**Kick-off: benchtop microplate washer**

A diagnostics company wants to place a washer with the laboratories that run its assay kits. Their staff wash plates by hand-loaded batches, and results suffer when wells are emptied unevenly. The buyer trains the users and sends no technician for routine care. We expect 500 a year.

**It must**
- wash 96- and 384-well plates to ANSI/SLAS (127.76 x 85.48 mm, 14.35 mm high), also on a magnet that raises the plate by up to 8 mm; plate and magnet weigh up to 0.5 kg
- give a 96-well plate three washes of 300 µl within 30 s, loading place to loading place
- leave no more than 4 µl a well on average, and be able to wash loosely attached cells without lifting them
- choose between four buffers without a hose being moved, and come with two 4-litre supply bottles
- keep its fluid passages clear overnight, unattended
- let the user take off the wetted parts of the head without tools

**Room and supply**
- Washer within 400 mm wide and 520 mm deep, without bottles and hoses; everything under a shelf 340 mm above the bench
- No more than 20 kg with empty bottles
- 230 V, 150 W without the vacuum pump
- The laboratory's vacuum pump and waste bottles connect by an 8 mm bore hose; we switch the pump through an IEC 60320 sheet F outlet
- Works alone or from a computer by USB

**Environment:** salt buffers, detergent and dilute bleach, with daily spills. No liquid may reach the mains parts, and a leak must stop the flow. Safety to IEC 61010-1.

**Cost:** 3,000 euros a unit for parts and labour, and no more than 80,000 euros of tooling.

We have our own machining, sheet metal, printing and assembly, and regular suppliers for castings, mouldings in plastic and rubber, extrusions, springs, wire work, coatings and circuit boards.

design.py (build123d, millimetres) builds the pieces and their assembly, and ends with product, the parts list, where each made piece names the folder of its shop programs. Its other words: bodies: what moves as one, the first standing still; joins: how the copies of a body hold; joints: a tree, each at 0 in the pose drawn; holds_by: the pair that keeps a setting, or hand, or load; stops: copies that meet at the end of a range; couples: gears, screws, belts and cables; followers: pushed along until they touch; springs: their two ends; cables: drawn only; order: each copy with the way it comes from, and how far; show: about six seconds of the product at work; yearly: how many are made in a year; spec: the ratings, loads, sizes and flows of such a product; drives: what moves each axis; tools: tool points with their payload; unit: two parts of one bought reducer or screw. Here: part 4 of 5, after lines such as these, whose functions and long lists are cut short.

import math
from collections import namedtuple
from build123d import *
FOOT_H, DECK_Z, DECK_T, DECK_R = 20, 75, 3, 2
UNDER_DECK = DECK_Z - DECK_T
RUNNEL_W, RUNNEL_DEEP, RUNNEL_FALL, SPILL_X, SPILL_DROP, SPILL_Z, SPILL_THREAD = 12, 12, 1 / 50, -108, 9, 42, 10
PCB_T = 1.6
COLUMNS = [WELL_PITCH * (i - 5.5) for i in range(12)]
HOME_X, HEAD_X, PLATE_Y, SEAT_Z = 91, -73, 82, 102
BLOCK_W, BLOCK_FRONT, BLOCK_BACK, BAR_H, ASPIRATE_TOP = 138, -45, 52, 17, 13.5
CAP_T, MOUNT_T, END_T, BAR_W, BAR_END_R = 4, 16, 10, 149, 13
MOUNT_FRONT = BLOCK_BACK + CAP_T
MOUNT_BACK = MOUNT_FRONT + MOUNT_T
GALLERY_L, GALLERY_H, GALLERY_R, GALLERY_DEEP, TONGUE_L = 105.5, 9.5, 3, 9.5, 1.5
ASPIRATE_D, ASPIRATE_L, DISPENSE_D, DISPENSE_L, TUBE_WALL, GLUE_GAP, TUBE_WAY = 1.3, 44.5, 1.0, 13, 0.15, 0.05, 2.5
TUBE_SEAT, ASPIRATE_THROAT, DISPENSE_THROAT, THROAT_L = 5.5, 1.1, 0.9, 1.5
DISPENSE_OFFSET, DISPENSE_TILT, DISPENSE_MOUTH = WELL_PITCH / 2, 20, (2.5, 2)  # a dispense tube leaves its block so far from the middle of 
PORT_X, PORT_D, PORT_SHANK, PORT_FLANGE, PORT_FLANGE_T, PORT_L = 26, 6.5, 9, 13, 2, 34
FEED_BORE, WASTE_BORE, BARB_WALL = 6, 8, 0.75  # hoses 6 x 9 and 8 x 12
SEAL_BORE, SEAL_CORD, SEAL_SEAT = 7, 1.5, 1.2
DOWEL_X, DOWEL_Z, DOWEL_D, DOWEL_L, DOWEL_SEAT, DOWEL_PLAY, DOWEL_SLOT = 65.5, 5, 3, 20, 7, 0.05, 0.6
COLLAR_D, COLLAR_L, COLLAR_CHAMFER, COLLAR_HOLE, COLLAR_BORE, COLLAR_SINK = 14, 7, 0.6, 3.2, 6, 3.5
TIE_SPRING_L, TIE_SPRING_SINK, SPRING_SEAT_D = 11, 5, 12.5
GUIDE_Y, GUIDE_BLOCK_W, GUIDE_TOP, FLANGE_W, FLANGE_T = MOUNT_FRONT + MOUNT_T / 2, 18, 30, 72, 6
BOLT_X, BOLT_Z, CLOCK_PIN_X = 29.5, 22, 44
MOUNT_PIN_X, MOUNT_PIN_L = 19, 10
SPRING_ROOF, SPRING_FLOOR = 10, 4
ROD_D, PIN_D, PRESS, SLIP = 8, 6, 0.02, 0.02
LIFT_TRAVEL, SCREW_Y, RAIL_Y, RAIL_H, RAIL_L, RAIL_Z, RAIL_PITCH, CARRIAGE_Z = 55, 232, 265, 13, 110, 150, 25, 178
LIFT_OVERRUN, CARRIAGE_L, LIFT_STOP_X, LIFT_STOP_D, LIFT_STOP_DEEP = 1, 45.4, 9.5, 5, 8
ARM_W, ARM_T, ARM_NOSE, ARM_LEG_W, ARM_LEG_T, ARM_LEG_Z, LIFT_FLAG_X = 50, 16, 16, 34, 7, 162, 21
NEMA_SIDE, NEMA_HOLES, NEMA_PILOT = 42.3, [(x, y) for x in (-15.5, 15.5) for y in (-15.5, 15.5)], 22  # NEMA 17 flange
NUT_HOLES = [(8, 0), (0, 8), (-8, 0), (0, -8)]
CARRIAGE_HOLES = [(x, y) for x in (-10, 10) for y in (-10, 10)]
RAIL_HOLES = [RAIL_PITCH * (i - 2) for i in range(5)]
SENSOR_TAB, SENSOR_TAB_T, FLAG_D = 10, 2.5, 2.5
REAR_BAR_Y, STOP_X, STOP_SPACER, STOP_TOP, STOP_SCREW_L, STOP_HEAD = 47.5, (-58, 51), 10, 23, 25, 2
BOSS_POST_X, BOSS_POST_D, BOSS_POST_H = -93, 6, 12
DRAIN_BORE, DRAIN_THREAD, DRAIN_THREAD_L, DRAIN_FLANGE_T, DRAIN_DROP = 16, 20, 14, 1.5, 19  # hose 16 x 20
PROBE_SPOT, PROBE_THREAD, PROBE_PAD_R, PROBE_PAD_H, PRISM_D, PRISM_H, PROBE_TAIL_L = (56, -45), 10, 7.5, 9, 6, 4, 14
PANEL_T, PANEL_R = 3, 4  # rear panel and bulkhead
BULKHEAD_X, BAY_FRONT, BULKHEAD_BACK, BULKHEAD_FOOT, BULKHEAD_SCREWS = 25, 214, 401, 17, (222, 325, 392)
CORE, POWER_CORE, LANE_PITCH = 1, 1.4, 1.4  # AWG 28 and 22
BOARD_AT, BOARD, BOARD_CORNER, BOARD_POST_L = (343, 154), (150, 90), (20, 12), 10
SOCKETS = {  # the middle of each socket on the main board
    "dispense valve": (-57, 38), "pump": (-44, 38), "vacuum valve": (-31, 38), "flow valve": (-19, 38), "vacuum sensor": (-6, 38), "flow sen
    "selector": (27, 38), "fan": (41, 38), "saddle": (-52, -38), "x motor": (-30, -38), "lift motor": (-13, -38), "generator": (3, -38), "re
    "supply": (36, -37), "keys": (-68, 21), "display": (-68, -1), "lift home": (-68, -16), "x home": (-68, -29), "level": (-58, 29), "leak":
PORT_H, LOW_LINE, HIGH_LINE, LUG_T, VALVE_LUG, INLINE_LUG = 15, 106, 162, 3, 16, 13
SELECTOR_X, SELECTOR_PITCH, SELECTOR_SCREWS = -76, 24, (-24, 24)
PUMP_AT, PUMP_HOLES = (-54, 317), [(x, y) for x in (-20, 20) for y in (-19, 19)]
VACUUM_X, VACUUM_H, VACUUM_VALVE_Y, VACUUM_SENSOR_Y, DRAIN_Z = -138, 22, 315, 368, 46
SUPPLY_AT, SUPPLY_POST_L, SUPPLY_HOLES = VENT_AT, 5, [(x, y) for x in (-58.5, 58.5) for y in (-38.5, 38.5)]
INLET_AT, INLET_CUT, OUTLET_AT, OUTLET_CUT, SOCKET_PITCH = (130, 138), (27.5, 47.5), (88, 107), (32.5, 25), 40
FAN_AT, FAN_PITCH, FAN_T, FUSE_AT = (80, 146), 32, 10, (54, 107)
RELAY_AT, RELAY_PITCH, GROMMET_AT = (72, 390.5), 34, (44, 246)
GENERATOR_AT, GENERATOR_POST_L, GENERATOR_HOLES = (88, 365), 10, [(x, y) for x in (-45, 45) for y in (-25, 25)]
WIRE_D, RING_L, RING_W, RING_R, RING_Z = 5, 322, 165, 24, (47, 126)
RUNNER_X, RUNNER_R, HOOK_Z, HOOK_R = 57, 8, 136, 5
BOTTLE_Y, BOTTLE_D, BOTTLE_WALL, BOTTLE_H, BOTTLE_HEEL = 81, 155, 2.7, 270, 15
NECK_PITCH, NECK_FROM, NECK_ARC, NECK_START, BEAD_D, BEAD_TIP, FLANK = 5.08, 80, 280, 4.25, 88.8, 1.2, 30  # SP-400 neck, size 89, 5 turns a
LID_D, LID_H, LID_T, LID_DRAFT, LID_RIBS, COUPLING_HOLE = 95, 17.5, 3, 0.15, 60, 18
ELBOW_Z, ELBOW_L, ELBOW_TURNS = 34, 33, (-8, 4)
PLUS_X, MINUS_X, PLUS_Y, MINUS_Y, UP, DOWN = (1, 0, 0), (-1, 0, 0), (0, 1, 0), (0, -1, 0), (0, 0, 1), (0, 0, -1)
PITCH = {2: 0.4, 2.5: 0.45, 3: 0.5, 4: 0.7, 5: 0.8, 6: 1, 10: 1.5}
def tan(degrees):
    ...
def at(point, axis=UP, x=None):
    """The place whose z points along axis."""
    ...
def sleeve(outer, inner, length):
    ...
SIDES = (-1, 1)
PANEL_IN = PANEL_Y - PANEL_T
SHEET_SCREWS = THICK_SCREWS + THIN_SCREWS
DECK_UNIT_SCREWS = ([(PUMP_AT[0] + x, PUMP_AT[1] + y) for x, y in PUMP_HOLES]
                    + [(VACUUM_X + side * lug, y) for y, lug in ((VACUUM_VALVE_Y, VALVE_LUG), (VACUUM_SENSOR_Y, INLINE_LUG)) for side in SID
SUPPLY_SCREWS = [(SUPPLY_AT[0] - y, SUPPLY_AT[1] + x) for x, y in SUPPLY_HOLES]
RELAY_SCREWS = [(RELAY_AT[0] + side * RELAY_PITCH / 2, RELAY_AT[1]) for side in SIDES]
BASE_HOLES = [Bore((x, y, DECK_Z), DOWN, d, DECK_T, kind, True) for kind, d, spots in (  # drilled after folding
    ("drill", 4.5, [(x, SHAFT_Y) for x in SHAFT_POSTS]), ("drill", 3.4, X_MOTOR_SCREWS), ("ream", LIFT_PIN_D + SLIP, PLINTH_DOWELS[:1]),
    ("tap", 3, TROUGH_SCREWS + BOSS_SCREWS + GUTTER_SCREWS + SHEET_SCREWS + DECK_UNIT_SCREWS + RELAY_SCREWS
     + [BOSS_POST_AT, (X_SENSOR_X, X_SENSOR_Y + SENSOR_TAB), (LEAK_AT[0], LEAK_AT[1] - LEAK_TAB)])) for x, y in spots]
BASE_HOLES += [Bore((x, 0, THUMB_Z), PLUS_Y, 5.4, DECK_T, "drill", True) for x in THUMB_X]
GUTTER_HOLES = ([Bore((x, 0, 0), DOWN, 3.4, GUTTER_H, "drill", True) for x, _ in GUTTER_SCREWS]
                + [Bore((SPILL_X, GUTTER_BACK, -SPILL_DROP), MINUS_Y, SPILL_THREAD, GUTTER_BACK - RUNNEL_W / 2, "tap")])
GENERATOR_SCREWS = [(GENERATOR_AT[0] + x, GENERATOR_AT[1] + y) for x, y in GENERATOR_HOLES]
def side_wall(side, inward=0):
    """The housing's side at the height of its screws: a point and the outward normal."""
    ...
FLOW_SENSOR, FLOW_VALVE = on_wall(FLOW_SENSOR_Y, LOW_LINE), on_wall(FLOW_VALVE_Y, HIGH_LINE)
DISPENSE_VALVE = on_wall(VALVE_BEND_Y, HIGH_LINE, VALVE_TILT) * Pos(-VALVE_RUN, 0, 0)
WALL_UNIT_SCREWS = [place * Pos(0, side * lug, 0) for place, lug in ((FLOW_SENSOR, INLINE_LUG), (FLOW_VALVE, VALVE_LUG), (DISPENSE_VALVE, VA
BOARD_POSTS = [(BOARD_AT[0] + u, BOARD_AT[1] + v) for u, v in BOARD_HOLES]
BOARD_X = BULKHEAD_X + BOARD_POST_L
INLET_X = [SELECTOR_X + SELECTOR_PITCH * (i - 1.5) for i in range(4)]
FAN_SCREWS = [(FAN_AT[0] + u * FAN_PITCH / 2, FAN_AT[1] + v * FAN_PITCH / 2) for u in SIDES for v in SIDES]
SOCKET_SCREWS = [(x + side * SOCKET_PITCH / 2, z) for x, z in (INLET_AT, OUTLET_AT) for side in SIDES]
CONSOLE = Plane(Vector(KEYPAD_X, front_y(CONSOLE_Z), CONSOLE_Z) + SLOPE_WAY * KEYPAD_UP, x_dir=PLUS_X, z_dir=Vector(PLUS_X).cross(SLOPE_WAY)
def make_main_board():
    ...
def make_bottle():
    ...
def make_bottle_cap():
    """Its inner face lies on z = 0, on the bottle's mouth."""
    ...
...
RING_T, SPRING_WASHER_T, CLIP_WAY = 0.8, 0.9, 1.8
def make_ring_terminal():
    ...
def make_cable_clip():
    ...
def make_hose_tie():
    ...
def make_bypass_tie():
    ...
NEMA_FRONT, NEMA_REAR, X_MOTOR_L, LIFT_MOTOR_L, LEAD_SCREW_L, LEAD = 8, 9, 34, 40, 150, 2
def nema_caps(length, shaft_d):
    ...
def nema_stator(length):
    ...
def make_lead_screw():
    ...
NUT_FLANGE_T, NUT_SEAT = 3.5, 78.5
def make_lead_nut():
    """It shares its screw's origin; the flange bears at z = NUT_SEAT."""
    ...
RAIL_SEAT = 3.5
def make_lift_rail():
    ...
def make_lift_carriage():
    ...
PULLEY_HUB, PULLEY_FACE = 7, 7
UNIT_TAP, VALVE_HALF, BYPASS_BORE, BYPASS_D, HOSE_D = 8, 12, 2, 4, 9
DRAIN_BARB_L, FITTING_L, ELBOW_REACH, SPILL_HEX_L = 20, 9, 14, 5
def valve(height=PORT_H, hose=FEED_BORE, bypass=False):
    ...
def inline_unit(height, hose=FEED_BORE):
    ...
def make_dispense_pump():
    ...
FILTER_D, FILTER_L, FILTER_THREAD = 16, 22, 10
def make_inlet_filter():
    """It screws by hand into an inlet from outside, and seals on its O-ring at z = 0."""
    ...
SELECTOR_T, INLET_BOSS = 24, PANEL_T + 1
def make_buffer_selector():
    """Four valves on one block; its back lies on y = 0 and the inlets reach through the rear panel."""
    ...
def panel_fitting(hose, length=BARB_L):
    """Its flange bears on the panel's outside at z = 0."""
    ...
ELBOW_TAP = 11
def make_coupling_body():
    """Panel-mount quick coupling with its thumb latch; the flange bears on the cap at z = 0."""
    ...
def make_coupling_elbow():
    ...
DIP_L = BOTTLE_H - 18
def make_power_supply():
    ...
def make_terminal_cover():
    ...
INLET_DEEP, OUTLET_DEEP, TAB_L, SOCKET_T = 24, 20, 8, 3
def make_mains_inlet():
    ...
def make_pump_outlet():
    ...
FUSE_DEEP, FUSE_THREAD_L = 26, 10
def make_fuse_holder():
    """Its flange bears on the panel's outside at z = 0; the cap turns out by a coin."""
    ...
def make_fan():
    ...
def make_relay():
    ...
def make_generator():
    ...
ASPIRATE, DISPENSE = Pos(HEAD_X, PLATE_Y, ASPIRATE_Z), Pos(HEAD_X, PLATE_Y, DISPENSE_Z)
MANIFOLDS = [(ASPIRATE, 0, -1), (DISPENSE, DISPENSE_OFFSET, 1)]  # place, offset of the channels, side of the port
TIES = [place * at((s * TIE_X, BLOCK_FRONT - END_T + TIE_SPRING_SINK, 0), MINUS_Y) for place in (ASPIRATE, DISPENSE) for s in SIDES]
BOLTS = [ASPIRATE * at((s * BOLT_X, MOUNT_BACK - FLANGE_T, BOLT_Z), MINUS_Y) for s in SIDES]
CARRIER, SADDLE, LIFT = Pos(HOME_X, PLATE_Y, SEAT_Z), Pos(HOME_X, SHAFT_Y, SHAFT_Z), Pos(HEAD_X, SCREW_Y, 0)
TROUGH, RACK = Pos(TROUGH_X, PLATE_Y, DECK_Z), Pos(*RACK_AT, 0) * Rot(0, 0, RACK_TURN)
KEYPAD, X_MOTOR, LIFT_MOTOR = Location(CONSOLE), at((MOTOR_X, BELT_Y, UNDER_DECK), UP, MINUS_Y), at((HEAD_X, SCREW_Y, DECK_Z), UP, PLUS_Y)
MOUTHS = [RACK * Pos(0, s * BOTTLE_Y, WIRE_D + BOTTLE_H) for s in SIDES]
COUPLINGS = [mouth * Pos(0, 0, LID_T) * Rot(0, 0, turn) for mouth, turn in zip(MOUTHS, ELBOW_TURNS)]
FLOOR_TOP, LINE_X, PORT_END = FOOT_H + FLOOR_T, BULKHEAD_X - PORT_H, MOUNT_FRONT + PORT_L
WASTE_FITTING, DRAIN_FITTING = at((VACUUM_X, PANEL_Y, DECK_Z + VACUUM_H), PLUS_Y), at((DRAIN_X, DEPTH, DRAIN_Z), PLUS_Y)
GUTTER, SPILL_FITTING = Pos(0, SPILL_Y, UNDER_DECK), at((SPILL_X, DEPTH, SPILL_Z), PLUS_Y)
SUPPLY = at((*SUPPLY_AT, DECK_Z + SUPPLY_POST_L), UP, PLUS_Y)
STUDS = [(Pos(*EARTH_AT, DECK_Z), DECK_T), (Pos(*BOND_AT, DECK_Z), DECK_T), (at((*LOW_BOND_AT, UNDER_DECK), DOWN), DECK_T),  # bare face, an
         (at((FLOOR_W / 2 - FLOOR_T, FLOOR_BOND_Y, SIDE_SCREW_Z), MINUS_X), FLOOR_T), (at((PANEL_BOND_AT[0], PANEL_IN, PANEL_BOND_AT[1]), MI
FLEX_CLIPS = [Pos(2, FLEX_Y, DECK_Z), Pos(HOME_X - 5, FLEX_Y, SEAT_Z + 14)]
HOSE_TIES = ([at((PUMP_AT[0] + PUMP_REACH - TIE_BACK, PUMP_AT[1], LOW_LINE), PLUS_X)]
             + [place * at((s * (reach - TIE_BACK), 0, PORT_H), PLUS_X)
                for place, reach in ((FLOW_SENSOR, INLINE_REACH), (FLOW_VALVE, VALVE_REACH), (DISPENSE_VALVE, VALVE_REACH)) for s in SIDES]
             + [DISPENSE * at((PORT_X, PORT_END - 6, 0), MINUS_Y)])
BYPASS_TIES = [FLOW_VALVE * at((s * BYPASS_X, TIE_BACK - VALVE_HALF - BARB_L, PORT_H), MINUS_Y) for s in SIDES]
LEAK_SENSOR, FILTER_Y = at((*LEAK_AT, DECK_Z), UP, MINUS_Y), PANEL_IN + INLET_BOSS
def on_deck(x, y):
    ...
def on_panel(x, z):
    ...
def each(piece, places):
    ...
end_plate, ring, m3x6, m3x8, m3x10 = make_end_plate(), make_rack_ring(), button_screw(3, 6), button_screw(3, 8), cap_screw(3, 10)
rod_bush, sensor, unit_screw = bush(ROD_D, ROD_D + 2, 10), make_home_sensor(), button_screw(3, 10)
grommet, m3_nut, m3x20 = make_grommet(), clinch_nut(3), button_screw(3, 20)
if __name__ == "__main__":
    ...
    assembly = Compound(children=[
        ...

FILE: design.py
        *each(dowel(LIFT_STOP_D, 16), [at((HEAD_X + LIFT_STOP_X, RAIL_Y + LIFT_STOP_DEEP, z), MINUS_Y) for z in LIFT_STOPS]),  # Lift stop
        at((HEAD_X, RAIL_Y, RAIL_Z), MINUS_Y, UP) * make_lift_rail(),  # Lift rail-1
        at((HEAD_X, RAIL_Y, CARRIAGE_Z), MINUS_Y, UP) * make_lift_carriage(),  # Lift carriage-1
        *each(m3x10, [at((HEAD_X, RAIL_Y - RAIL_SEAT, RAIL_Z + z), MINUS_Y) for z in RAIL_HOLES]),  # Rail screw
        LIFT_MOTOR * nema_caps(LIFT_MOTOR_L, 8),  # Lift motor-1
        LIFT_MOTOR * nema_stator(LIFT_MOTOR_L),  # Lift motor stator-1
        LIFT_MOTOR * make_lead_screw(),  # Lead screw-1
        *each(cap_screw(3, 12), [LIFT * Pos(x, y, COLUMN_FOOT) for x, y in NEMA_HOLES]),  # Lift motor screw
        LIFT * Pos(0, 0, ARM_TOP - NUT_SEAT) * make_lead_nut(),  # Lead nut-1
        *each(m3x10, [LIFT * Pos(x, y, ARM_TOP + NUT_FLANGE_T) for x, y in NUT_HOLES]),  # Nut screw
        LIFT * Pos(0, 0, ARM_TOP) * make_lift_arm(),  # Lift arm-1
        *each(m3x10, [LIFT * at((x, ARM_BACK - ARM_LEG_T, CARRIAGE_Z + z), MINUS_Y) for x, z in CARRIAGE_HOLES]),  # Carriage screw
        LIFT * at((LIFT_FLAG_X, ARM_BACK - 7, LIFT_FLAG_Z), PLUS_Y) * dowel(FLAG_D, 14),  # Lift flag-1
        *each(dowel(DOWEL_D, MOUNT_PIN_L), [ASPIRATE * at((s * MOUNT_PIN_X, MOUNT_BACK + DOWEL_SEAT, BOLT_Z), MINUS_Y) for s in SIDES]),  # Mount dowel
        ASPIRATE * Pos(0, MOUNT_FRONT, 0) * make_upper_mount(),  # Upper mount-1
        *each(sleeve(10, 5.3, 1), BOLTS),  # Mount washer
        *each(cap_screw(5, 16), [place * Pos(0, 0, 1) for place in BOLTS]),  # Mount screw
        *each(rod_bush, [ASPIRATE * Pos(0, GUIDE_Y, z) for z in (SPRING_ROOF - BAR_H / 2, GUIDE_TOP - 10)]),  # Slide bush
        DISPENSE * Pos(0, MOUNT_FRONT, 0) * make_lower_mount(),  # Lower mount-1
        DISPENSE * Pos(0, GUIDE_Y, -BAR_H / 2) * make_slide_rod(),  # Slide rod-1
        DISPENSE * Pos(0, GUIDE_Y, BAR_H / 2 - SPRING_FLOOR) * make_slide_spring(),  # Slide spring-1
        DISPENSE * Pos(CLOCK_PIN_X, GUIDE_Y, 2 - BAR_H / 2) * dowel(PIN_D, 40),  # Slide pin-1
        DISPENSE * at((0, MOUNT_BACK, SLIDE_LOCK_Z), PLUS_Y) * set_screw(3, 4),  # Slide lock screw-1
        ASPIRATE * Pos(0, GUIDE_Y, GUIDE_TOP) * sleeve(12, 4.3, 1),  # Slide washer-1
        ASPIRATE * Pos(0, GUIDE_Y, GUIDE_TOP + 1) * button_screw(4, 10),  # Slide screw-1
        ASPIRATE * at((-PORT_X, MOUNT_FRONT, 0), PLUS_Y) * make_aspirate_stem(),  # Aspirate stem-1
        DISPENSE * at((PORT_X, MOUNT_FRONT, 0), PLUS_Y) * make_dispense_stem(),  # Dispense stem-1
        *each(make_o_ring(), [place * at((s * PORT_X, MOUNT_FRONT - SEAL_SEAT / 2, 0), PLUS_Y) for place, _, s in MANIFOLDS]),  # Port O-ring
        *each(dowel(DOWEL_D, DOWEL_L), [place * at((x, MOUNT_FRONT + DOWEL_SEAT, z), MINUS_Y) for place, _, s in MANIFOLDS for x, z in dowel_spots(s)]),  # Manifold dowel
        ASPIRATE * make_aspirate_block(),  # Aspirate block-1
        DISPENSE * make_dispense_block(),  # Dispense block-1
        DISPENSE * Pos(DISPENSE_OFFSET, BLOCK_BACK - GALLERY_DEEP, 0) * make_baffle(),  # Baffle-1
        ASPIRATE * Pos(0, BLOCK_BACK, 0) * make_aspirate_cap(),  # Aspirate cap-1
        DISPENSE * Pos(0, BLOCK_BACK, 0) * make_dispense_cap(),  # Dispense cap-1
        *each(make_aspirate_tube(), [ASPIRATE * Pos(x, y, TUBE_TOP - ASPIRATE_L) for x, y in WELLS]),  # Aspirate tube
        *each(make_dispense_tube(), [DISPENSE * seat * Pos(0, 0, TUBE_SEAT - DISPENSE_L) for seat in DISPENSE_SEATS]),  # Dispense tube
        *each(make_channel_plug(), [place * at((x + offset, BLOCK_FRONT + 0.1, 0), PLUS_Y) for place, offset, _ in MANIFOLDS for x in COLUMNS]),  # Channel plug
        *each(end_plate, [place * Pos(0, BLOCK_FRONT - END_T, 0) for place in (ASPIRATE, DISPENSE)]),  # End plate
        *each(make_manifold_spring(), TIES),  # Manifold spring
        *each(make_screw_collar(), [place * Pos(0, 0, TIE_SPRING_L) for place in TIES]),  # Screw collar
        *each(make_manifold_screw(), [place * Pos(0, 0, TIE_SPRING_L - TIE_L) for place in TIES]),  # Manifold screw
        *each(m3x10, [place * Pos(0, 0, TIE_SPRING_L + COLLAR_L - COLLAR_SINK) for place in TIES]),  # Collar screw
        Pos(SELECTOR_X, PANEL_IN, LOW_LINE) * make_buffer_selector(),  # Buffer selector-1
        *each(unit_screw, [on_panel(SELECTOR_X + x, LOW_LINE) for x in SELECTOR_SCREWS]),  # Selector screw
        *each(make_inlet_filter(), [at((x, FILTER_Y, LOW_LINE), PLUS_Y) for x in INLET_X]),  # Inlet filter
        Pos(*PUMP_AT, DECK_Z) * make_dispense_pump(),  # Dispense pump-1
        FLOW_SENSOR * inline_unit(PORT_H),  # Flow sensor-1
        FLOW_VALVE * valve(bypass=True),  # Flow valve-1
        DISPENSE_VALVE * valve(),  # Dispense valve-1
        on_deck(VACUUM_X, VACUUM_VALVE_Y) * valve(VACUUM_H, WASTE_BORE),  # Vacuum valve-1
        on_deck(VACUUM_X, VACUUM_SENSOR_Y) * inline_unit(VACUUM_H, WASTE_BORE),  # Vacuum sensor-1
        *each(m3x8, [Pos(x, y, DECK_Z + LUG_T) for x, y in DECK_UNIT_SCREWS]),  # Deck unit screw
        *each(m3x8, [place * Pos(0, 0, LUG_T) for place in WALL_UNIT_SCREWS]),  # Wall unit screw
        *each(make_hose_tie(), HOSE_TIES),  # Hose tie
        *each(make_bypass_tie(), BYPASS_TIES),  # Bypass tie
        WASTE_FITTING * panel_fitting(WASTE_BORE),  # Waste fitting-1
        SPILL_FITTING * panel_fitting(WASTE_BORE),  # Spill fitting-1
        DRAIN_FITTING * panel_fitting(DRAIN_BORE, DRAIN_BARB_L),  # Drain fitting-1
        DRAIN_FITTING * at((0, 0, -DECK_T), DOWN) * hex_nut(DRAIN_THREAD, 24, 5),  # Drain nut-1
        on_panel(*FUSE_AT) * make_fuse_holder(),  # Fuse holder-1
        *each(hex_nut(12, 15, 4), [place * at((0, 0, -t), DOWN) for place, t in ((WASTE_FITTING, PANEL_T), (SPILL_FITTING, DECK_T), (on_panel(*FUSE_AT), PANEL_T))]),  # Fitting nut
        SUPPLY * make_power_supply(),  # Power supply-1
        SUPPLY * make_terminal_cover(),  # Terminal cover-1
        *each(sleeve(6, 3.2, SUPPLY_POST_L), [Pos(x, y, DECK_Z) for x, y in SUPPLY_SCREWS]),  # Supply spacer
        *each(sleeve(7, 3.2, 0.5), [at((x, y, UNDER_DECK), DOWN) for x, y in SUPPLY_SCREWS]),  # Supply washer
        *each(unit_screw, [at((x, y, UNDER_DECK - 0.5), DOWN) for x, y in SUPPLY_SCREWS]),  # Supply screw
        on_panel(*INLET_AT) * make_mains_inlet(),  # Mains inlet-1
        on_panel(*OUTLET_AT) * make_pump_outlet(),  # Pump outlet-1
        *each(sunk_screw(3, 12), [on_panel(x, z) * Pos(0, 0, SOCKET_T) for x, z in SOCKET_SCREWS]),  # Socket screw
        *each(lock_nut(3), [at((x, PANEL_IN, z), MINUS_Y, UP) for x, z in SOCKET_SCREWS]),  # Socket nut
        at((FAN_AT[0], PANEL_IN, FAN_AT[1]), MINUS_Y) * make_fan(),  # Fan-1
        *each(m3x20, [on_panel(x, z) for x, z in FAN_SCREWS]),  # Fan screw
        *each(lock_nut(3), [at((x, PANEL_IN - FAN_T, z), MINUS_Y) for x, z in FAN_SCREWS]),  # Fan nut
        Pos(*RELAY_AT, DECK_Z) * make_relay(),  # Pump relay-1
        *each(m3x6, [Pos(x, y, DECK_Z + 2) for x, y in RELAY_SCREWS]),  # Relay screw
        *each(make_clinch_stud(), [place * Pos(0, 0, -t) for place, t in STUDS]),  # Earth stud
        *each(make_ring_terminal(), [place for place, _ in STUDS]),  # Earth terminal
        *each(sleeve(7.6, 4.1, SPRING_WASHER_T), [place * Pos(0, 0, RING_T) for place, _ in STUDS]),  # Earth washer
        *each(hex_nut(4, 7, 3.2), [place * Pos(0, 0, RING_T + SPRING_WASHER_T) for place, _ in STUDS]),  # Earth nut
        *each(make_cable_clip(), FLEX_CLIPS),  # Cable clip
        *each(sleeve(4.2, 3, BOARD_POST_L), [at((BULKHEAD_X, y, z), PLUS_X) for y, z in BOARD_POSTS]),  # Main board post
        at((BOARD_X, *BOARD_AT), PLUS_X) * make_main_board(),  # Main board-1
        *each(m3x6, [at((BOARD_X + PCB_T, y, z), PLUS_X) for y, z in BOARD_POSTS]),  # Main board screw
        Pos(*GENERATOR_AT, FLOOR_TOP + GENERATOR_POST_L) * make_generator(),  # Ultrasonic generator-1
        *each(sleeve(6, 3.2, GENERATOR_POST_L), [Pos(x, y, FLOOR_TOP) for x, y in GENERATOR_SCREWS]),  # Generator spacer
        *each(button_screw(3, 16), [at((x, y, FOOT_H), DOWN) for x, y in GENERATOR_SCREWS]),  # Generator screw
        *each(ring, [RACK * Pos(0, 0, z) for z in RING_Z]),  # Rack ring
        *each(make_rack_runner(), [RACK * Pos(s * RUNNER_X - HOOK_R / 2, 0, 0) for s in SIDES]),  # Rack runner
        RACK * make_rack_stay(),  # Rack stay-1
        RACK * at((0, 0, RING_Z[1] + WIRE_D), PLUS_X) * make_rack_bar(),  # Rack bar-1
        *each(make_bottle(), [mouth * Pos(0, 0, -BOTTLE_H) for mouth in MOUTHS]),  # Bottle
        *each(make_bottle_cap(), MOUTHS),  # Bottle cap
        *each(make_coupling_body(), COUPLINGS),  # Coupling body
        *each(make_coupling_elbow(), COUPLINGS),  # Coupling elbow
        *each(hex_nut(COUPLING_HOLE, 23, 5), [mouth * at((0, 0, 0), DOWN) for mouth in MOUTHS]),  # Coupling nut
        *each(sleeve(9.5, 6.4, DIP_L), [place * at((0, 0, -12), DOWN) for place in COUPLINGS]),  # Dip tube
    ])


# ======== Product

def copies(name, first, last=None):
    """copies("Pin", 3): the first three; copies("Pin", 4, 6): the fourth to the sixth."""
    return [f"{name}-{k}" for k in (range(first, last + 1) if last else range(1, first + 1))]


def one(*names):
    return [f"{name}-1" for name in names]


def made(folder, material, finish, **more):
    return {"folder": folder, "material": material, "finish": finish, **more}


def bought(name, material, finish, grams, **more):
    return {"bought": name, "material": material, "finish": finish, "grams": grams, **more}


def thread(male, d, start, end, pitch=None):
    return {"male": male, "d": d, "pitch": pitch or PITCH[d], "from": list(start), "to": list(end)}


def taps(holes):
    return {"threads": [thread(False, h.d, h.at, Vector(h.at) + Vector(h.along) * h.depth) for h in holes if h.kind == "tap"]}


def feet(spots, depth, z=0):
    return {"threads": [thread(False, 3, (x, y, z), (x, y, z + depth)) for x, y in spots]}


def put(names, way, travel=30, **more):
    return {"put": [names] if isinstance(names, str) else names, "from": list(way), "travel": travel, **more}


def group(name, first, *steps):
    return {"group": name, "steps": [{"put": [first] if isinstance(first, str) else first}, *steps]}


STEEL, ALUMINIUM, STAINLESS, BLACK = "steel DC01", "aluminium 6061-T6", "stainless steel 304", "#17181b paint"
ANODISED, GREY_PVC, SILVER, NATURAL = "black anodised", "#8d959b plastic", "#a9adb0 paint", "#e9e9e4 plastic"
X_MOTOR_NAME, LIFT_MOTOR_NAME = "NEMA stepper motor 17, 42 x 34, D shaft 5, 0.26 N m", "lead screw stepper motor 17 x 40, Tr8 x 2, 150 long"
Y_MOTOR_NAME = "captive linear stepper actuator 28 mm, self-locking lead screw 1.27 mm a turn, 10 stroke, 60 N, 0.67 A"
RAIL_NAME, IDLER_NAME = "stainless profile rail and carriage miniature 12, long, 110 long, 3.72 kN", "idler pulley GT2, 20 teeth, with stainless ball bearings, bore 5"
DISPLAY_NAME, COUPLING_NAME = "character LCD module 24 x 2, 116 x 37, 5 V, I2C", "quick coupling, polypropylene, panel body with latching elbow insert, 6 mm barbs"
VALVE_NAME = "2/2 isolation solenoid valve 24 V 4 W, PPS and EPDM, {} mm barbs"
SUPPLY_NAME = "enclosed power supply 24 V 150 W, 6.5 A, 159 x 97 x 30"
STANDARD = {
    "ISO7380 M3x6": ["Chassis screw", "Console screw", "X motor screw", "Sensor screw", "Clamp screw", "Relay screw", "Main board screw", "Boss screw"],
    "ISO7380 M3x5": ["Rod lock screw"], "ISO7380 M3x8": ["Housing screw", "Floor screw", "Deck unit screw", "Wall unit screw"],
    "ISO7380 M3x10": ["Selector screw", "Supply screw"], "ISO7380 M3x16": ["Generator screw"], "ISO7380 M3x20": ["Fan screw", "Gutter screw"], "ISO4017 M3x25": ["Stop screw"],
    "ISO7380 M4x10": ["Slide screw"], "ISO7380 M4x12": ["Foot block screw"], "ISO7380 M5x12": ["Foot screw"], "ISO7380 M6x16": ["Column screw"],
    "ISO4762 M2x4": ["Clip screw"], "ISO4762 M3x8": ["Y motor screw"], "ISO4762 M3x10": ["Trough screw", "Rail screw", "Nut screw", "Carriage screw", "Collar screw"],
    "ISO4762 M3x12": ["Lift motor screw"], "ISO4762 M3x40": ["Post screw"], "ISO4762 M4x14": ["Plinth screw"], "ISO4762 M4x25": ["Shaft screw"],
    "ISO4762 M5x16": ["Mount screw"], "ISO4762 M5x25": ["Idler screw"], "ISO10642 M3x12": ["Socket screw"],
    "ISO4026 M3x4": ["Slide lock screw"], "ISO4026 M3x5": ["Pulley screw"], "ISO4026 M3x8": ["Carrier screw", "Datum screw"],
    "ISO10511 M3": ["Socket nut", "Fan nut"], "ISO10511 M4": ["Shaft nut"], "ISO7040 M5": ["Idler nut"], "ISO4032 M4": ["Earth nut"], "ISO4035 M6": ["Glide nut"],
    "ISO7089 M3": ["Supply washer"], "ISO7089 M5": ["Mount washer", "Idler washer"],
    "CLINCH M3": ["Floor nut", "Rail nut", "Wall unit nut"], "CLINCH M4": ["Shield nut", "Plinth nut"], "CLINCH M5": ["Foot nut"], "STUD M4x10": ["Earth stud"],
    "STANDOFF M3x6": ["Key board post"], "STANDOFF M3x10": ["Main board post"], "STANDOFF M3x12": ["Display post"],
    "ISO2338 2.5x14": ["Lift flag"], "ISO2338 2.5x36": ["Y flag"], "ISO2338 3x10": ["Mount dowel"], "ISO2338 3x20": ["Manifold dowel"],
    "ISO2338 4x12": ["Lift dowel"], "ISO2338 5x16": ["Lift stop"], "ISO2338 6x22": ["Carrier pin"], "ISO2338 6x40": ["Slide pin"]}
# Threadlocker goes on the set screws, the collar screws, and every screw of the saddle, carrier, lift and motors but the stop screws.
# Those are jammed by their spacers, and turn up by as much as 8 for a plate on a magnet.
# Thread sealant goes on the level probe, the drain outlet and the gutter's barb.
SPACER_NAME = "aluminium round spacer M3 x {}, plain, outside 6"
SEALANT_ML = {"Tank seal": 7, "Bay seal": 5.7, "Plinth seal": 1.2, "Lower potting": 2, "Upper potting": 2}
ROD_BUSH = bought("plain polymer bush 8 x 10 x 10", "acetal (POM)", "#3d4f78 plastic", 0.4)

PIECES = {
    "Base": made("base", STEEL, BLACK, **taps(BASE_HOLES)),
    "Floor plate": made("floor_plate", STEEL, BLACK),
    "Cover rail": made("cover_rail", STEEL, "zinc steel"),
    "Bulkhead": made("bulkhead", "aluminium 5052-H32", ANODISED),
    "Bulkhead seal": made("bulkhead_seal", "foam", "black rubber"),
    "Splash wall": made("splash_wall", "aluminium 5052-H32", ANODISED),
    "Rear panel": made("rear_panel", "aluminium 5052-H32", BLACK),
    "Housing": made("housing", "ABS V0", SILVER),
    "Keypad overlay": made("keypad_overlay", "PET", "clear"),
    "Keypad spacer": made("keypad_spacer", "PET", "#2f3433 plastic"),
    "Keypad plate": made("keypad_plate", "aluminium 5052-H32", ANODISED),
    "Display lens": made("display_lens", "acrylic", "clear"),
    "Key mat": made("key_mat", "silicone", "#dcded6 plastic"),
    "Key board": made("key_board", "FR4", "green plastic"),
    "Main board": made("main_board", "FR4", "green plastic"),
    "Mist shield": made("mist_shield", "acrylic", "clear"),
    "Left cheek": made("left_cheek", "acrylic", "clear"),
    "Right cheek": made("right_cheek", "acrylic", "clear"),
    "Trough frame": made("trough_frame", "PVC", "#1b1b1d plastic", **taps(TROUGH_HOLES)),
    "Trough tank": made("trough_tank", "stainless steel 316", "stainless steel"),
    "Spill gutter": made("spill_gutter", "PVC", GREY_PVC, **taps(GUTTER_HOLES)),
    "Glide strip": made("glide_strip", "acrylic", "clear"),
    "X shaft": made("x_shaft", STAINLESS, "stainless steel"),
    "Shaft post": made("shaft_post", "stainless steel 303", "stainless steel"),
    "Saddle": made("saddle", ALUMINIUM, ANODISED, **taps(SADDLE_HOLES)),
    "Belt clamp": made("belt_clamp", STAINLESS, "stainless steel"),
    "Y rod": made("y_rod", "stainless steel 303", "stainless steel", threads=[thread(False, ROD_THREAD, (0, 0, Y_ROD_L), (0, 0, Y_ROD_L - ROD_THREAD_L))]),
    "Foot block": made("foot_block", ALUMINIUM, ANODISED, **taps(SHOE_HOLES)),
    "Glide foot": made("glide_foot", "acetal (POM)", "white plastic", threads=[thread(True, GLIDE_THREAD, (0, 0, GLIDE_H + 2), (0, 0, GLIDE_H + GLIDE_STEM))]),
    "Carrier spring": made("carrier_spring", STAINLESS, "stainless steel"),
    "Plate carrier": made("plate_carrier", ALUMINIUM, ANODISED, **taps(CARRIER_HOLES)),
    "Plate clip": made("plate_clip", "stainless spring steel 301", "stainless steel", flexible=True),
    "Lift plinth": made("lift_plinth", ALUMINIUM, ANODISED),
    "Lift column": made("lift_column", ALUMINIUM, ANODISED, **taps(COLUMN_HOLES)),
    "Lift arm": made("lift_arm", ALUMINIUM, ANODISED, **taps(ARM_HOLES)),
    "Upper mount": made("upper_mount", ALUMINIUM, ANODISED, **taps(UPPER_MOUNT_HOLES)),
    "Lower mount": made("lower_mount", ALUMINIUM, ANODISED, **taps(LOWER_MOUNT_HOLES)),
    "Slide rod": made("slide_rod", "stainless steel 303", "stainless steel", threads=[thread(False, ROD_THREAD, (0, 0, SLIDE_ROD_L), (0, 0, SLIDE_ROD_L - ROD_THREAD_L))]),
    "Slide spring": made("slide_spring", STAINLESS, "stainless steel"),
    "Pin bush": made("pin_bush", "acetal (POM)", "black plastic"),
    "Aspirate stem": made("aspirate_stem", "stainless steel 316", "stainless steel"),
    "Dispense stem": made("dispense_stem", "stainless steel 316", "stainless steel"),
    "Aspirate block": made("aspirate_block", "PVC", GREY_PVC),
    "Dispense block": made("dispense_block", "PVC", GREY_PVC),
    "Baffle": made("baffle", "PVC", GREY_PVC),
    "Aspirate cap": made("aspirate_cap", "PVC", GREY_PVC),
    "Dispense cap": made("dispense_cap", "PVC", GREY_PVC),
    "Aspirate tube": made("aspirate_tube", "stainless steel 316", "stainless steel"),
    "Dispense tube": made("dispense_tube", "stainless steel 316", "stainless steel"),
    "Channel plug": made("channel_plug", "rubber EPDM", "black rubber"),
    "End plate": made("end_plate", ALUMINIUM, ANODISED, **taps(END_PLATE_HOLES)),
    "Manifold spring": made("manifold_spring", STAINLESS, "stainless steel"),
    "Manifold screw": made("manifold_screw", "stainless steel 303", "stainless steel", threads=[
        thread(True, TIE_THREAD, (0, 0, -TIE_RELIEF), (0, 0, -TIE_THREAD_L)), thread(False, TIE_TAP, (0, 0, TIE_L), (0, 0, TIE_L - TIE_TAP_L))]),
    "Screw collar": made("screw_collar", "stainless steel 303", "stainless steel"),
    "Rack ring": made("rack_ring", STAINLESS, "stainless steel"),
    "Rack runner": made("rack_runner", STAINLESS, "stainless steel"),
    "Rack stay": made("rack_stay", STAINLESS, "stainless steel"),
    "Rack bar": made("rack_bar", STAINLESS, "stainless steel"),
    "Bottle": bought("wide-mouth laboratory bottle 4 l, 155 x 270, neck 89-400", "HDPE", NATURAL, 365),
    "Bottle cap": bought("screw cap 89-400, vented, with an 18 mm port", "PP", "#17181b plastic", 30),
    **{name: {"bought": size, "material": STAINLESS, "finish": "stainless steel"} for size, names in STANDARD.items() for name in names},
    "Foot": bought("rubber foot 25 x 20, screw hole M5, 14 kg", "rubber", "black rubber", 10),
    "Grommet": bought("rubber grommet, hole 25, bore 19, groove 3", "rubber", "black rubber", 2),
    "Shield rest": bought("self-adhesive rubber bumper 12 x 6", "rubber", "#4a4a4c rubber", 0.7),
    "Thumbscrew": bought("knurled thumb screw M4 x 10, low, head 16 x 3.5", STAINLESS, "blackened steel", 6, threads=[thread(True, 4, (0, 0, 0), (0, 0, -10))]),
    "End buffer": bought("rubber buffer ring 10 x 15 x 5", "rubber", "black rubber", 0.6),
    "Slide washer": bought("large washer ISO 7093 M4", STAINLESS, "stainless steel", 0.8),

    "Stop spacer": bought("aluminium hexagon standoff M3 x 10, female, 5.5 across flats", "aluminium", ANODISED, 0.55, **feet([(0, 0)], STOP_SPACER)),
    "Slot washer": bought("large washer ISO 7093 M5", STAINLESS, "stainless steel", 1.2),  # it shuts the idler's slot
    "Supply spacer": bought(SPACER_NAME.format(SUPPLY_POST_L), "aluminium", "aluminium", 0.27),
    "Generator spacer": bought(SPACER_NAME.format(GENERATOR_POST_L), "aluminium", "aluminium", 0.55),
    "Boss post": bought(SPACER_NAME.format(BOSS_POST_H), "aluminium", ANODISED, 0.65),
    **{name: bought(f"elastic polyurethane adhesive sealant, {ml} ml", "rubber", "black rubber", round(1.2 * ml, 1)) for name, ml in SEALANT_ML.items()},
    "Shaft seal": bought("self-adhesive EPDM washer 22 x 5.1 x 1", "rubber EPDM", "black rubber", 0.4),
    "Level probe": bought("optical level switch 5 V 15 mA, polysulfone prism, M10, output high when dry, with lead", "PPSU", "black plastic", 4,
                          threads=[thread(True, PROBE_THREAD, (0, 0, 0), (0, 0, DECK_T + PROBE_PAD_H))]),
    "Leak sensor": bought("optical leak sensor 5 V 15 mA, one tab, output high when dry, with lead", "PP", "black plastic", 6),
    "Port O-ring": {"bought": "ORING 7x1.5", "material": "rubber EPDM", "finish": "black rubber"},
    "Saddle bush": bought("plain polymer bush 10 x 12 x 15", "acetal (POM)", "#3d4f78 plastic", 0.7),
    "Carrier bush": ROD_BUSH,
    "Slide bush": ROD_BUSH,
    "X motor": bought(X_MOTOR_NAME, "die-cast aluminium", "aluminium", 53, **feet(NEMA_HOLES, -4.5)),
    "X motor stator": bought(X_MOTOR_NAME, "laminated steel", "black paint", 163),
    "X motor shaft": bought(X_MOTOR_NAME, "stainless steel 303", "ground steel", 4),
    "X pulley": bought("timing pulley GT2, 20 teeth, 6 mm belt, bore 5", "aluminium 6061", "aluminium", 6,
                       threads=[thread(False, 3, (2.5, 0, PULLEY_HUB / 2), (8, 0, PULLEY_HUB / 2))]),
    "Idler hub": bought(IDLER_NAME, "stainless steel 420", "ground steel", 3),
    "Idler wheel": bought(IDLER_NAME, "aluminium 6061", "aluminium", 3),
    "Belt": bought("timing belt round-tooth 2 mm, 6 wide, endless, 600 long, 300 teeth", "rubber", "black rubber", 4.5, flexible=True),
    "Y motor": bought(Y_MOTOR_NAME, "laminated steel", "black paint", 115),
    "Y motor shaft": bought(Y_MOTOR_NAME, "stainless steel 303", "ground steel", 7),
    "Lift motor": bought(LIFT_MOTOR_NAME, "die-cast aluminium", "aluminium", 54, **feet(NEMA_HOLES, -4.5)),
    "Lift motor stator": bought(LIFT_MOTOR_NAME, "laminated steel", "black paint", 220),
    "Lead screw": bought(LIFT_MOTOR_NAME, STAINLESS, "rolled steel", 51, threads=[thread(True, 8, (0, 0, 3), (0, 0, LEAD_SCREW_L), LEAD)]),
    "Lead nut": bought(LIFT_MOTOR_NAME, "brass", "brass", 14, threads=[thread(False, 8, (0, 0, NUT_SEAT - 10), (0, 0, NUT_SEAT + 5), LEAD)]),
    "Lift rail": bought(RAIL_NAME, "stainless steel 420", "ground steel", 72),
    "Lift carriage": bought(RAIL_NAME, "stainless steel 420", "ground steel", 54, **feet(CARRIAGE_HOLES, -3.5, RAIL_H)),
    "Home sensor": bought("slotted optical switch 5 V, 5 mm gap, one tab, with 3-pin plug", "PC", "black plastic", 2),
    "Buffer selector": bought("selector block with four 2/2 solenoid valves 24 V 4 W, PPS and EPDM", "PPS-GF40", "#d8d2c0 plastic", 620,
                              threads=[thread(False, 3, (x, 0, 0), (x, -UNIT_TAP, 0)) for x in SELECTOR_SCREWS]
                              + [thread(False, FILTER_THREAD, (x - SELECTOR_X, INLET_BOSS, 0), (x - SELECTOR_X, INLET_BOSS - UNIT_TAP, 0), 1) for x in INLET_X]),
    "Inlet filter": bought("screw-in strainer 80 micron, M10 x 1 with O-ring, 6 mm barb", "PP", NATURAL, 4, threads=[thread(True, FILTER_THREAD, (0, 0, 0), (0, 0, 1 - UNIT_TAP), 1)]),
    "Dispense pump": bought("magnet-coupled gear pump with brushless motor 24 V 40 W, 2.5 l/min at 1 bar, relief valve set to 1.5 bar", "stainless steel 316", "stainless steel", 850),
    "Flow sensor": bought("in-line flow sensor 5 V, 0.1 to 3 l/min", "PP", NATURAL, 20),
    "Flow valve": bought(VALVE_NAME.format(FEED_BORE) + f" and {BYPASS_BORE} mm bypass barbs", "PPS-GF40", "#d8d2c0 plastic", 160),
    "Dispense valve": bought(VALVE_NAME.format(FEED_BORE), "PPS-GF40", "#d8d2c0 plastic", 155),
    "Vacuum valve": bought(VALVE_NAME.format(WASTE_BORE), "PPS-GF40", "#d8d2c0 plastic", 165),
    "Vacuum sensor": bought("in-line vacuum sensor 5 V, 0 to -1 bar", "PP", "black plastic", 20),
    **{name: bought(f"panel hose fitting M12 x 1, {WASTE_BORE} mm barbs", "PP", NATURAL, 2, threads=[thread(True, 12, (0, 0, 0), (0, 0, -FITTING_L), 1)])
       for name in ("Waste fitting", "Spill fitting")},
    "Drain fitting": bought(f"panel hose fitting M20 x 1.5, {DRAIN_BORE} mm barbs", "PP", NATURAL, 5, threads=[thread(True, DRAIN_THREAD, (0, 0, 0), (0, 0, -FITTING_L), 1.5)]),
    "Drain nut": bought("panel nut M20 x 1.5", "PP", NATURAL, 1, threads=[thread(False, DRAIN_THREAD, (0, 0, 0), (0, 0, 5), 1.5)]),
    "Hose tie": bought("cable tie 2.5 x 100, nylon, 80 N", "PA6", NATURAL, 0.3, flexible=True),
    "Bypass tie": bought("miniature cable tie 1.8 x 71, nylon, 35 N", "PA6", NATURAL, 0.1, flexible=True),
    "Fitting nut": bought("panel nut M12 x 1", "PP", NATURAL, 0.5, threads=[thread(False, 12, (0, 0, 0), (0, 0, 4), 1)]),
    "Drain outlet": bought("flanged tank outlet M20 x 1.5, 14 long", "PP", "black plastic", 2.5, threads=[thread(True, DRAIN_THREAD, (0, 0, 0), (0, 0, -DRAIN_THREAD_L), 1.5)]),
    "Drain barb": bought(f"elbow hose barb, female M20 x 1.5, {DRAIN_BORE} mm", "PP", NATURAL, 9, threads=[thread(False, DRAIN_THREAD, (0, 0, 0), (0, 0, ELBOW_TAP), 1.5)]),
    "Gutter barb": bought(f"straight hose barb M10, {WASTE_BORE} mm", "PP", NATURAL, 1.2, threads=[thread(True, SPILL_THREAD, (0, 0, 0), (0, 0, -FITTING_L))]),
    "Coupling body": bought(COUPLING_NAME, "PP", "#c9c8bf plastic", 12, threads=[thread(True, COUPLING_HOLE, (0, 0, 0), (0, 0, -11), 1)]),
    "Coupling elbow": bought(COUPLING_NAME, "PP", "#c9c8bf plastic", 7),
    "Coupling nut": bought("panel nut M18 x 1", "PP", NATURAL, 1, threads=[thread(False, COUPLING_HOLE, (0, 0, 0), (0, 0, 5), 1)]),
    "Dip tube": bought("silicone tube 9.5 x 6.4", "silicone", NATURAL, 11),
    "Display": bought(DISPLAY_NAME, "FR4", "black plastic", 45),
    "Display glass": bought(DISPLAY_NAME, "glass", "#66743f plastic", 8),
    "Power supply": bought(SUPPLY_NAME, "aluminium", "aluminium", 480, **feet(SUPPLY_HOLES, 2)),
    "Terminal cover": bought(SUPPLY_NAME, "PC", "clear", 2),
    "Mains inlet": bought("IEC appliance inlet with switch and fuse T 8 A, C14, 10 A, screwed", "PA6", "black plastic", 28),
    "Pump outlet": bought("IEC appliance outlet, sheet F, 10 A 250 V, screwed", "PA6", "black plastic", 12),
    "Fuse holder": bought("panel fuse holder 5 x 20, M12 x 1, 250 V, with fuse T 5 A", "PBT-GF30", "black plastic", 8, threads=[thread(True, 12, (0, 0, 0), (0, 0, -FUSE_THREAD_L), 1)]),
    "Pump relay": bought("solid state relay 250 V 10 A, input 24 V", "PBT-GF30", "black plastic", 25),
    "Fan": bought("axial fan 40 x 40 x 10, 24 V 1 W, 11 m3/h", "PBT-GF30", "black plastic", 17),
    "Earth terminal": bought("bare ring terminal M4, 16 long, 1 to 2.5 mm2", "copper", "tin", 1),
    "Earth washer": bought("stainless A2 spring lock washer M4, DIN 127 B", STAINLESS, "stainless steel", 0.19),
    "Cable clip": bought("self-adhesive clip for flat cable 8 wide", "PA6", NATURAL, 0.3),
    "Ultrasonic generator": bought("ultrasonic generator module 24 V 30 W, 50 kHz", "aluminium", "aluminium", 220, **feet(GENERATOR_HOLES, 6)),
    "Transducer": bought("piezoelectric transducer 38 mm, 50 kHz, 25 W", "ceramic", "#cfcac0 plastic", 40)}

ASPIRATE_TUBES, DISPENSE_TUBES = copies("Aspirate tube", len(WELLS)), copies("Dispense tube", len(WELLS))


def manifold(k, name, tubes):
    """The copies that come off with one manifold, and its port."""
    pair = (2 * k - 1, 2 * k)
    return [f"{name} block-1", f"{name} cap-1", f"End plate-{k}", f"{name} stem-1", f"Port O-ring-{k}", *tubes, *copies("Channel plug", 12 * k - 11, 12 * k),
            *[copy for piece in ("Manifold dowel", "Manifold spring", "Screw collar", "Manifold screw", "Collar screw") for copy in copies(piece, *pair)]]


BODIES = {
    "frame": ["Base-1"],
    "saddle": one("Saddle", "Belt clamp", "Y motor", "Y rod", "Foot block", "Foot block screw", "Glide foot", "Glide nut", "Carrier spring", "Pin bush")
    + ["Home sensor-2", "Sensor screw-2", "Cable clip-2"] + [copy for piece in ("Saddle bush", "Clamp screw", "Y motor screw", "Rod lock screw") for copy in copies(piece, 2)],
    "carrier": one("Plate carrier", "Y motor shaft", "Carrier pin", "Y flag", "Carrier screw", "Plate clip")
    + [copy for piece in ("Carrier bush", "Stop spacer", "Stop screw", "Datum screw", "Clip screw") for copy in copies(piece, 2)],
    "lift": one("Lift arm", "Lift carriage", "Lead nut", "Lift flag", "Upper mount", "Slide spring") + ["Pin bush-2"] + copies("Nut screw", 4) + copies("Carriage screw", 4)
    + copies("Mount dowel", 2) + copies("Mount washer", 2) + copies("Mount screw", 2) + copies("Slide bush", 2) + manifold(1, "Aspirate", ASPIRATE_TUBES),
    "dispense head": one("Lower mount", "Slide rod", "Slide lock screw", "Slide pin", "Slide washer", "Slide screw", "Baffle") + ["Hose tie-8"] + manifold(2, "Dispense", DISPENSE_TUBES),
    "x rotor": one("X motor shaft", "X pulley", "Pulley screw"),
    "idler": one("Idler wheel"),
    "lift rotor": one("Lead screw")}


def joined(how, *groups):
    """Joins each of the copies to the first of its group."""
    return [[copy, first, how] for first, *others in groups for copy in others]


JOINS = (
    joined("press",
           ["Base-1", *copies("Shield nut", 2), *copies("Plinth nut", 4), *copies("Earth stud", 3)],
           ["Floor plate-1", *copies("Foot nut", 3), *copies("Floor nut", 6), "Earth stud-4"], ["Rear panel-1", "Earth stud-5"],
           ["Cover rail-1", *copies("Rail nut", 2)], ["Cover rail-2", *copies("Rail nut", 3, 4)], ["Bulkhead-1", *copies("Main board post", 4), *copies("Wall unit nut", 6)],
           ["Keypad plate-1", *copies("Key board post", 4), *copies("Display post", 4)], ["X shaft-1", *copies("End buffer", 2)],
           ["Saddle-1", *copies("Saddle bush", 2), "Pin bush-1", "Y rod-1"], ["Plate carrier-1", *copies("Carrier bush", 2), "Carrier pin-1", "Y flag-1"],
           ["Lift arm-1", "Lift flag-1", *copies("Mount dowel", 2)], ["Lift plinth-1", *copies("Lift dowel", 4)], ["Lift column-1", *copies("Lift stop", 2)],
           ["Upper mount-1", *copies("Slide bush", 2), "Pin bush-2", "Aspirate stem-1", *copies("Manifold dowel", 2)],
           ["Lower mount-1", "Slide rod-1", "Slide pin-1", "Dispense stem-1", *copies("Manifold dowel", 3, 4)],
           *[[f"Coupling body-{k}", f"Dip tube-{k}", f"Coupling elbow-{k}"] for k in (1, 2)])  # the tube is stretched over a barb, and the elbow latches in and swivels on its O-ring
    + joined("glue",  # solvent cement on PVC and acrylic; transfer tape on keypad, strip, rests, foam and clips; epoxy at the transducer and the tubes
             # The tubes cure against their shoulders, their tips in a setting plate that is located by the block's dowel holes.
             ["Aspirate block-1", "Aspirate cap-1", *ASPIRATE_TUBES], ["Dispense block-1", "Baffle-1", "Dispense cap-1", *DISPENSE_TUBES],
             ["Mist shield-1", "Left cheek-1", "Right cheek-1"],
             ["Keypad spacer-1", "Keypad overlay-1", "Keypad plate-1", "Display lens-1"], ["Housing-1", "Keypad plate-1", *copies("Shield rest", 2)],
             ["Base-1", "Glide strip-1", "Cable clip-1"], ["Y motor-1", "Cable clip-2"], ["X motor-1", "Shaft seal-1"],
             ["Bulkhead-1", "Bulkhead seal-1"], ["Bay seal-1", "Base-1", "Bulkhead-1", "Splash wall-1", "Rear panel-1"],
             ["Grommet-2", "Lower potting-1"], ["Grommet-3", "Upper potting-1"], ["Plinth seal-1", "Base-1", "Lift plinth-1"],
             ["Tank seal-1", "Base-1", "Trough frame-1", "Trough tank-1"], ["Trough tank-1", "Transducer-1"])
    + joined("snap", ["Base-1", "Grommet-1"], ["Bulkhead-1", *copies("Grommet", 2, 3)])
    + joined("tie",  # round the hoses on the barbs that see the pump's pressure
             ["Dispense pump-1", "Hose tie-1"], ["Flow sensor-1", *copies("Hose tie", 2, 3)], ["Flow valve-1", *copies("Hose tie", 4, 5), *copies("Bypass tie", 2)],
             ["Dispense valve-1", *copies("Hose tie", 6, 7)], ["Dispense stem-1", "Hose tie-8"])
    + joined("weld",  # resistance welds at the crossings
             *[[f"Rack ring-{k}", *copies("Rack runner", 2), "Rack stay-1"] for k in (1, 2)], ["Rack ring-2", "Rack bar-1"], ["Rack stay-1", *copies("Rack runner", 2)])
    + joined("rests", *[[f"Rack runner-{k}", *copies("Bottle", 2)] for k in (1, 2)]))

OUT, IN = tuple(CONSOLE.z_dir), tuple(-CONSOLE.z_dir)


def manifold_group(k, name, *steps):
    return group(name.lower(), f"{name} block-1", *steps, put(f"{name} cap-1", PLUS_Y),
                 put(copies("Channel plug", 12 * k - 11, 12 * k), MINUS_Y, 10), put(f"Port O-ring-{k}", PLUS_Y, 10))


def earthing(k, way):
    """The steps that press a stud in from the far face, and put terminal, spring washer and nut on it."""
    return [put(f"Earth stud-{k}", -Vector(way), 15), *[put(f"Earth {piece}-{k}", way, 15) for piece in ("terminal", "washer", "nut")]]


ORDER = [
    {"put": ["Base-1"]}, put(copies("Shield nut", 2), PLUS_Y, 10), put(copies("Plinth nut", 4), DOWN, 10),
    *earthing(1, UP), *earthing(2, UP), *earthing(3, DOWN), put("Grommet-1", UP, 10), put(one("Glide strip", "Cable clip"), UP),
    put("Trough frame-1", UP), put(copies("Trough screw", 4) + copies("Boss screw", 2) + ["Boss post-1"], UP), put("Post screw-1", UP, 50),
    put("Level probe-1", DOWN), put("Drain outlet-1", UP, 40), put("Drain barb-1", DOWN),
    {"put": ["Tank seal-1"], "in_place": "poured"}, group("tank", "Trough tank-1", put("Transducer-1", DOWN)), put("@tank", UP, 40),
    group("gutter", "Spill gutter-1", put("Gutter barb-1", PLUS_Y)), put("@gutter", DOWN), put(copies("Gutter screw", 2), DOWN),
    put(one("Drain fitting", "Spill fitting"), PLUS_Y, 40), put(["Drain nut-1", "Fitting nut-2"], MINUS_Y, 40),
    put(one("X motor", "X motor stator", "X motor shaft"), DOWN, 60), put(copies("X motor screw", 4), UP),
    put("Shaft seal-1", UP), put("X pulley-1", UP), put("Pulley screw-1", PLUS_X, 10),
    put(one("Idler hub", "Idler wheel"), UP), put("Idler washer-1", UP), put("Idler screw-1", UP),
    put("Slot washer-1", DOWN), put("Idler nut-1", DOWN), {"put": ["Belt-1"], "in_place": "wound"},
    put("Home sensor-1", UP), put("Sensor screw-1", UP),
    group("carrier", "Plate carrier-1", put("Carrier bush-1", MINUS_Y), put("Carrier bush-2", PLUS_Y), put(one("Carrier pin", "Y flag"), PLUS_Y),
          put(copies("Stop spacer", 2), UP), put(copies("Stop screw", 2), UP), put(copies("Datum screw", 2), PLUS_Y), put("Plate clip-1", UP), put(copies("Clip screw", 2), UP)),
    group("foot", "Foot block-1", group("glide", "Glide foot-1", put("Glide nut-1", UP)), put("@glide", DOWN)),
    group("stage", "Saddle-1", put("Saddle bush-1", MINUS_X), put("Saddle bush-2", PLUS_X), put("Pin bush-1", MINUS_Y), put("Y rod-1", MINUS_Y), put("Rod lock screw-2", UP),
          put("Home sensor-2", UP), put("Sensor screw-2", UP), put("Belt clamp-1", PLUS_Y),
          put(one("Y motor", "Y motor shaft"), PLUS_Y, 60), put(copies("Y motor screw", 2), PLUS_Y), put("Cable clip-2", UP),
          put("@carrier", MINUS_Y, 170), put("Carrier screw-1", UP), put("Carrier spring-1", MINUS_Y, 40), put("@foot", MINUS_Y),
          put("Foot block screw-1", MINUS_Y), put("Rod lock screw-1", UP),
          put("X shaft-1", PLUS_X, 340), put("End buffer-1", MINUS_X), put("End buffer-2", PLUS_X)),
    put(copies("Shaft post", 2), UP), put("@stage", UP, 60), put(copies("Shaft screw", 2), UP), put(copies("Shaft nut", 2), DOWN),
    put(copies("Clamp screw", 2), PLUS_Y, 10),
    group("arm", "Lift arm-1", put("Lift flag-1", PLUS_Y), put(copies("Mount dowel", 2), MINUS_Y), put("Lead nut-1", UP), put(copies("Nut screw", 4), UP)),
    group("lift", "Lift plinth-1", put(copies("Lift dowel", 4), DOWN), put("Lift column-1", UP), put(copies("Column screw", 2), DOWN), put(copies("Lift stop", 2), MINUS_Y),
          put(one("Lift rail", "Lift carriage"), MINUS_Y),
          put(copies("Rail screw", 3), MINUS_Y), put(copies("Rail screw", 4, 5), MINUS_Y, aside={"Lift carriage-1": [0, 0, -LIFT_TRAVEL]}),
          put(one("Lift motor", "Lift motor stator", "Lead screw"), DOWN, 170), put(copies("Lift motor screw", 4), UP),
          put("@arm", UP, 70), put(copies("Carriage screw", 4), MINUS_Y, 15), put("Home sensor-3", UP), put("Sensor screw-3", MINUS_Y, 10)),
    put("@lift", UP, 60), put(copies("Plinth screw", 4), UP), {"put": ["Plinth seal-1"], "in_place": "poured"}, put("Leak sensor-1", UP), put("Sensor screw-4", UP),
    put(one("Splash wall", "Dispense pump", "Vacuum valve", "Vacuum sensor", "Pump relay") + copies("Supply spacer", 4), UP), put(one("Power supply", "Terminal cover"), UP),
    put(copies("Supply washer", 4), DOWN), put(copies("Supply screw", 4), DOWN),
    put(copies("Deck unit screw", len(DECK_UNIT_SCREWS)) + copies("Relay screw", 2), UP),
    group("wall", "Bulkhead-1", put(copies("Wall unit nut", 6), PLUS_X, 10), put(copies("Main board post", 4) + copies("Grommet", 2, 3), MINUS_X), put("Bulkhead seal-1", MINUS_X),
          put(one("Flow sensor", "Flow valve", "Dispense valve"), MINUS_X), put(copies("Wall unit screw", 6), MINUS_X),
          put("Main board-1", PLUS_X), put(copies("Main board screw", 4), PLUS_X)),
    group("panel", "Rear panel-1", *earthing(5, MINUS_Y), put("Buffer selector-1", MINUS_Y), put(copies("Selector screw", 2), PLUS_Y),
          put(one("Waste fitting", "Fuse holder"), PLUS_Y, 40), put(["Fitting nut-1", "Fitting nut-3"], MINUS_Y, 40),
          put(one("Mains inlet", "Pump outlet"), PLUS_Y, 40), put(copies("Socket screw", 4), PLUS_Y), put(copies("Socket nut", 4), MINUS_Y),
          put("Fan-1", MINUS_Y), put(copies("Fan screw", 4), PLUS_Y), put(copies("Fan nut", 4), MINUS_Y)),
    *[group(f"rail {k}", f"Cover rail-{k}", put(copies("Rail nut", 2 * k - 1, 2 * k), -side_wall(side)[1], 10)) for k, side in enumerate(SIDES, 1)],
    put("@wall", UP, 120), put("@panel", PLUS_Y, 50), put("@rail 1", UP), put("@rail 2", UP), put(copies("Chassis screw", len(SHEET_SCREWS)), UP, 130),
    {"put": ["Bay seal-1"], "in_place": "poured"},
    group("slide", "Lower mount-1", put(one("Slide rod", "Slide pin"), UP), put("Slide lock screw-1", PLUS_Y),
          put(["Dispense stem-1", *copies("Manifold dowel", 3, 4)], MINUS_Y, 40), put("Slide spring-1", UP, 70)),
    group("mounts", "Upper mount-1", put("Slide bush-2", UP), put(["Slide bush-1", "Pin bush-2"], DOWN), put(["Aspirate stem-1", *copies("Manifold dowel", 2)], MINUS_Y, 40),
          put("@slide", DOWN, 50), put("Slide washer-1", UP), put("Slide screw-1", UP)),
    put("@mounts", MINUS_Y, 40), put(copies("Mount washer", 2), MINUS_Y), put(copies("Mount screw", 2), MINUS_Y),
    {"put": copies("Hose tie", len(HOSE_TIES)) + copies("Bypass tie", 2), "in_place": "tied"}, {"put": one("Lower potting", "Upper potting"), "in_place": "poured"},
    group("console", "Keypad plate-1", put(copies("Key board post", 4) + copies("Display post", 4), OUT), put("Keypad spacer-1", OUT), put("Keypad overlay-1", OUT),
          put("Display lens-1", IN), put("Key mat-1", IN), put("Key board-1", IN), put(copies("Console screw", 4), IN),
          put(one("Display", "Display glass"), IN), put(copies("Console screw", 5, 8), IN)),
    group("cover", "Housing-1", put("@console", OUT), put(copies("Shield rest", 2), MINUS_Y)),
    put("@cover", UP, 180), put(copies("Housing screw", 2), side_wall(-1)[1]), put(copies("Housing screw", 3, 4), side_wall(1)[1]), put(copies("Inlet filter", 4), PLUS_Y),
    group("floor", "Floor plate-1", put(copies("Foot nut", 3), UP), put(copies("Floor nut", 3), PLUS_X), put(copies("Floor nut", 4, 6), MINUS_X), *earthing(4, MINUS_X),
          put(copies("Foot", 3), DOWN), put(copies("Foot screw", 3), DOWN),
          put(copies("Generator spacer", 4), UP), put("Ultrasonic generator-1", UP), put(copies("Generator screw", 4), DOWN)),
    put("@floor", DOWN, 50), put(copies("Floor screw", 3), MINUS_X), put(copies("Floor screw", 4, 6), PLUS_X),
    manifold_group(1, "Aspirate", put(ASPIRATE_TUBES, DOWN, 15)),
    manifold_group(2, "Dispense", put(DISPENSE_TUBES, -Plane(LEAN).z_dir, 15), put("Baffle-1", PLUS_Y)),
    group("head", "@aspirate", put("@dispense", DOWN, 40)),
    put("@head", MINUS_Y, 40), put(copies("End plate", 2), MINUS_Y), put(copies("Manifold spring", 4), MINUS_Y),
    *[step for k in range(1, 5) for step in (
        group(f"screw {k}", f"Manifold screw-{k}", put(f"Screw collar-{k}", MINUS_Y), put(f"Collar screw-{k}", MINUS_Y)), put(f"@screw {k}", MINUS_Y, 140))],
    group("shield", "Mist shield-1", put("Left cheek-1", MINUS_X), put("Right cheek-1", PLUS_X)),
    put("@shield", UP, 170), put(copies("Thumbscrew", 2), MINUS_Y),
    group("rack", "Rack ring-1", put("Rack stay-1", UP, 130), put("Rack ring-2", UP), put("Rack bar-1", UP), put(copies("Rack runner", 2), DOWN, 150)),
    put("@rack", UP, 150), put(copies("Bottle", 2), UP, 140),
    *[step for k in (1, 2) for step in (
        group(f"cap {k}", f"Bottle cap-{k}", put([f"Coupling body-{k}", f"Coupling elbow-{k}"], UP), put(f"Coupling nut-{k}", DOWN), put(f"Dip tube-{k}", DOWN)),
        {"put": [f"@cap {k}"], "path": [[0, 0, 3 * NECK_PITCH], [0, 0, BOTTLE_H]], "lead": NECK_PITCH, "at": list(MOUTHS[k - 1].position)})]]


def run(body, d, *points, radius=None):
    """The points and directions of a cable of diameter d that follows a line with rounded corners."""
    points = [Vector(p) for p in points]
    ways = [(b - a).normalized() for a, b in zip(points, points[1:])]
    spots = [(points[0], ways[0])]
    for corner, before, after in zip(points[1:], ways, ways[1:]):
        cut = (radius or 3.2 * d) * tan(before.get_angle(after) / 2)
        spots += [(corner - before * cut, before), (corner + after * cut, after)]
    spots.append((points[-1], ways[-1]))
    spots = [b for a, b in zip([None] + spots, spots) if a is None or (b[0] - a[0]).length > 0.5]
    return [[body, [round(v, 2) for v in spot], [round(v, 4) for v in way]] for spot, way in spots]


def lead(d, finish, *points, then=(), radius=None):
    return {"d": d, "finish": finish, "through": run("frame", d, *points, radius=radius) + list(then)}


def on(place, *point):
    return (place * Pos(*point)).position


def supply_hose(coupling, fall, bench, x, back):
    """It droops from a bottle's elbow to the bench, and runs round behind the washer to an inlet."""
    start = [on(coupling, ELBOW_L + u, 0, ELBOW_Z) for u in (-20, -3)]
    line = [start[1], *map(Vector, fall), Vector(bench[0])]
    drape = [["frame", list(b), [round(v, 4) for v in (c - a).normalized()]] for a, b, c in zip(line, line[1:], line[2:])]
    return lead(10, HOSE, *start, then=drape + run("frame", 10, *bench, (x, back, 5), (x, back - 25, LOW_LINE), (x, FILTER_Y + FILTER_L + 2, LOW_LINE), radius=45))


def plug(name, reach, *heights):
    """Out of a socket of the main board, then up or down to each of the heights."""
    y, z = (middle + offset for middle, offset in zip(BOARD_AT, SOCKETS[name]))
    return [(BOARD_X + PCB_T + 1, y, z)] + [(BOARD_X + reach, y, height) for height in (z, *heights)]


def flat(*points, radius=9):
    """The middle line of a flat lead."""
    return run("frame", CORE, *points, radius=radius)
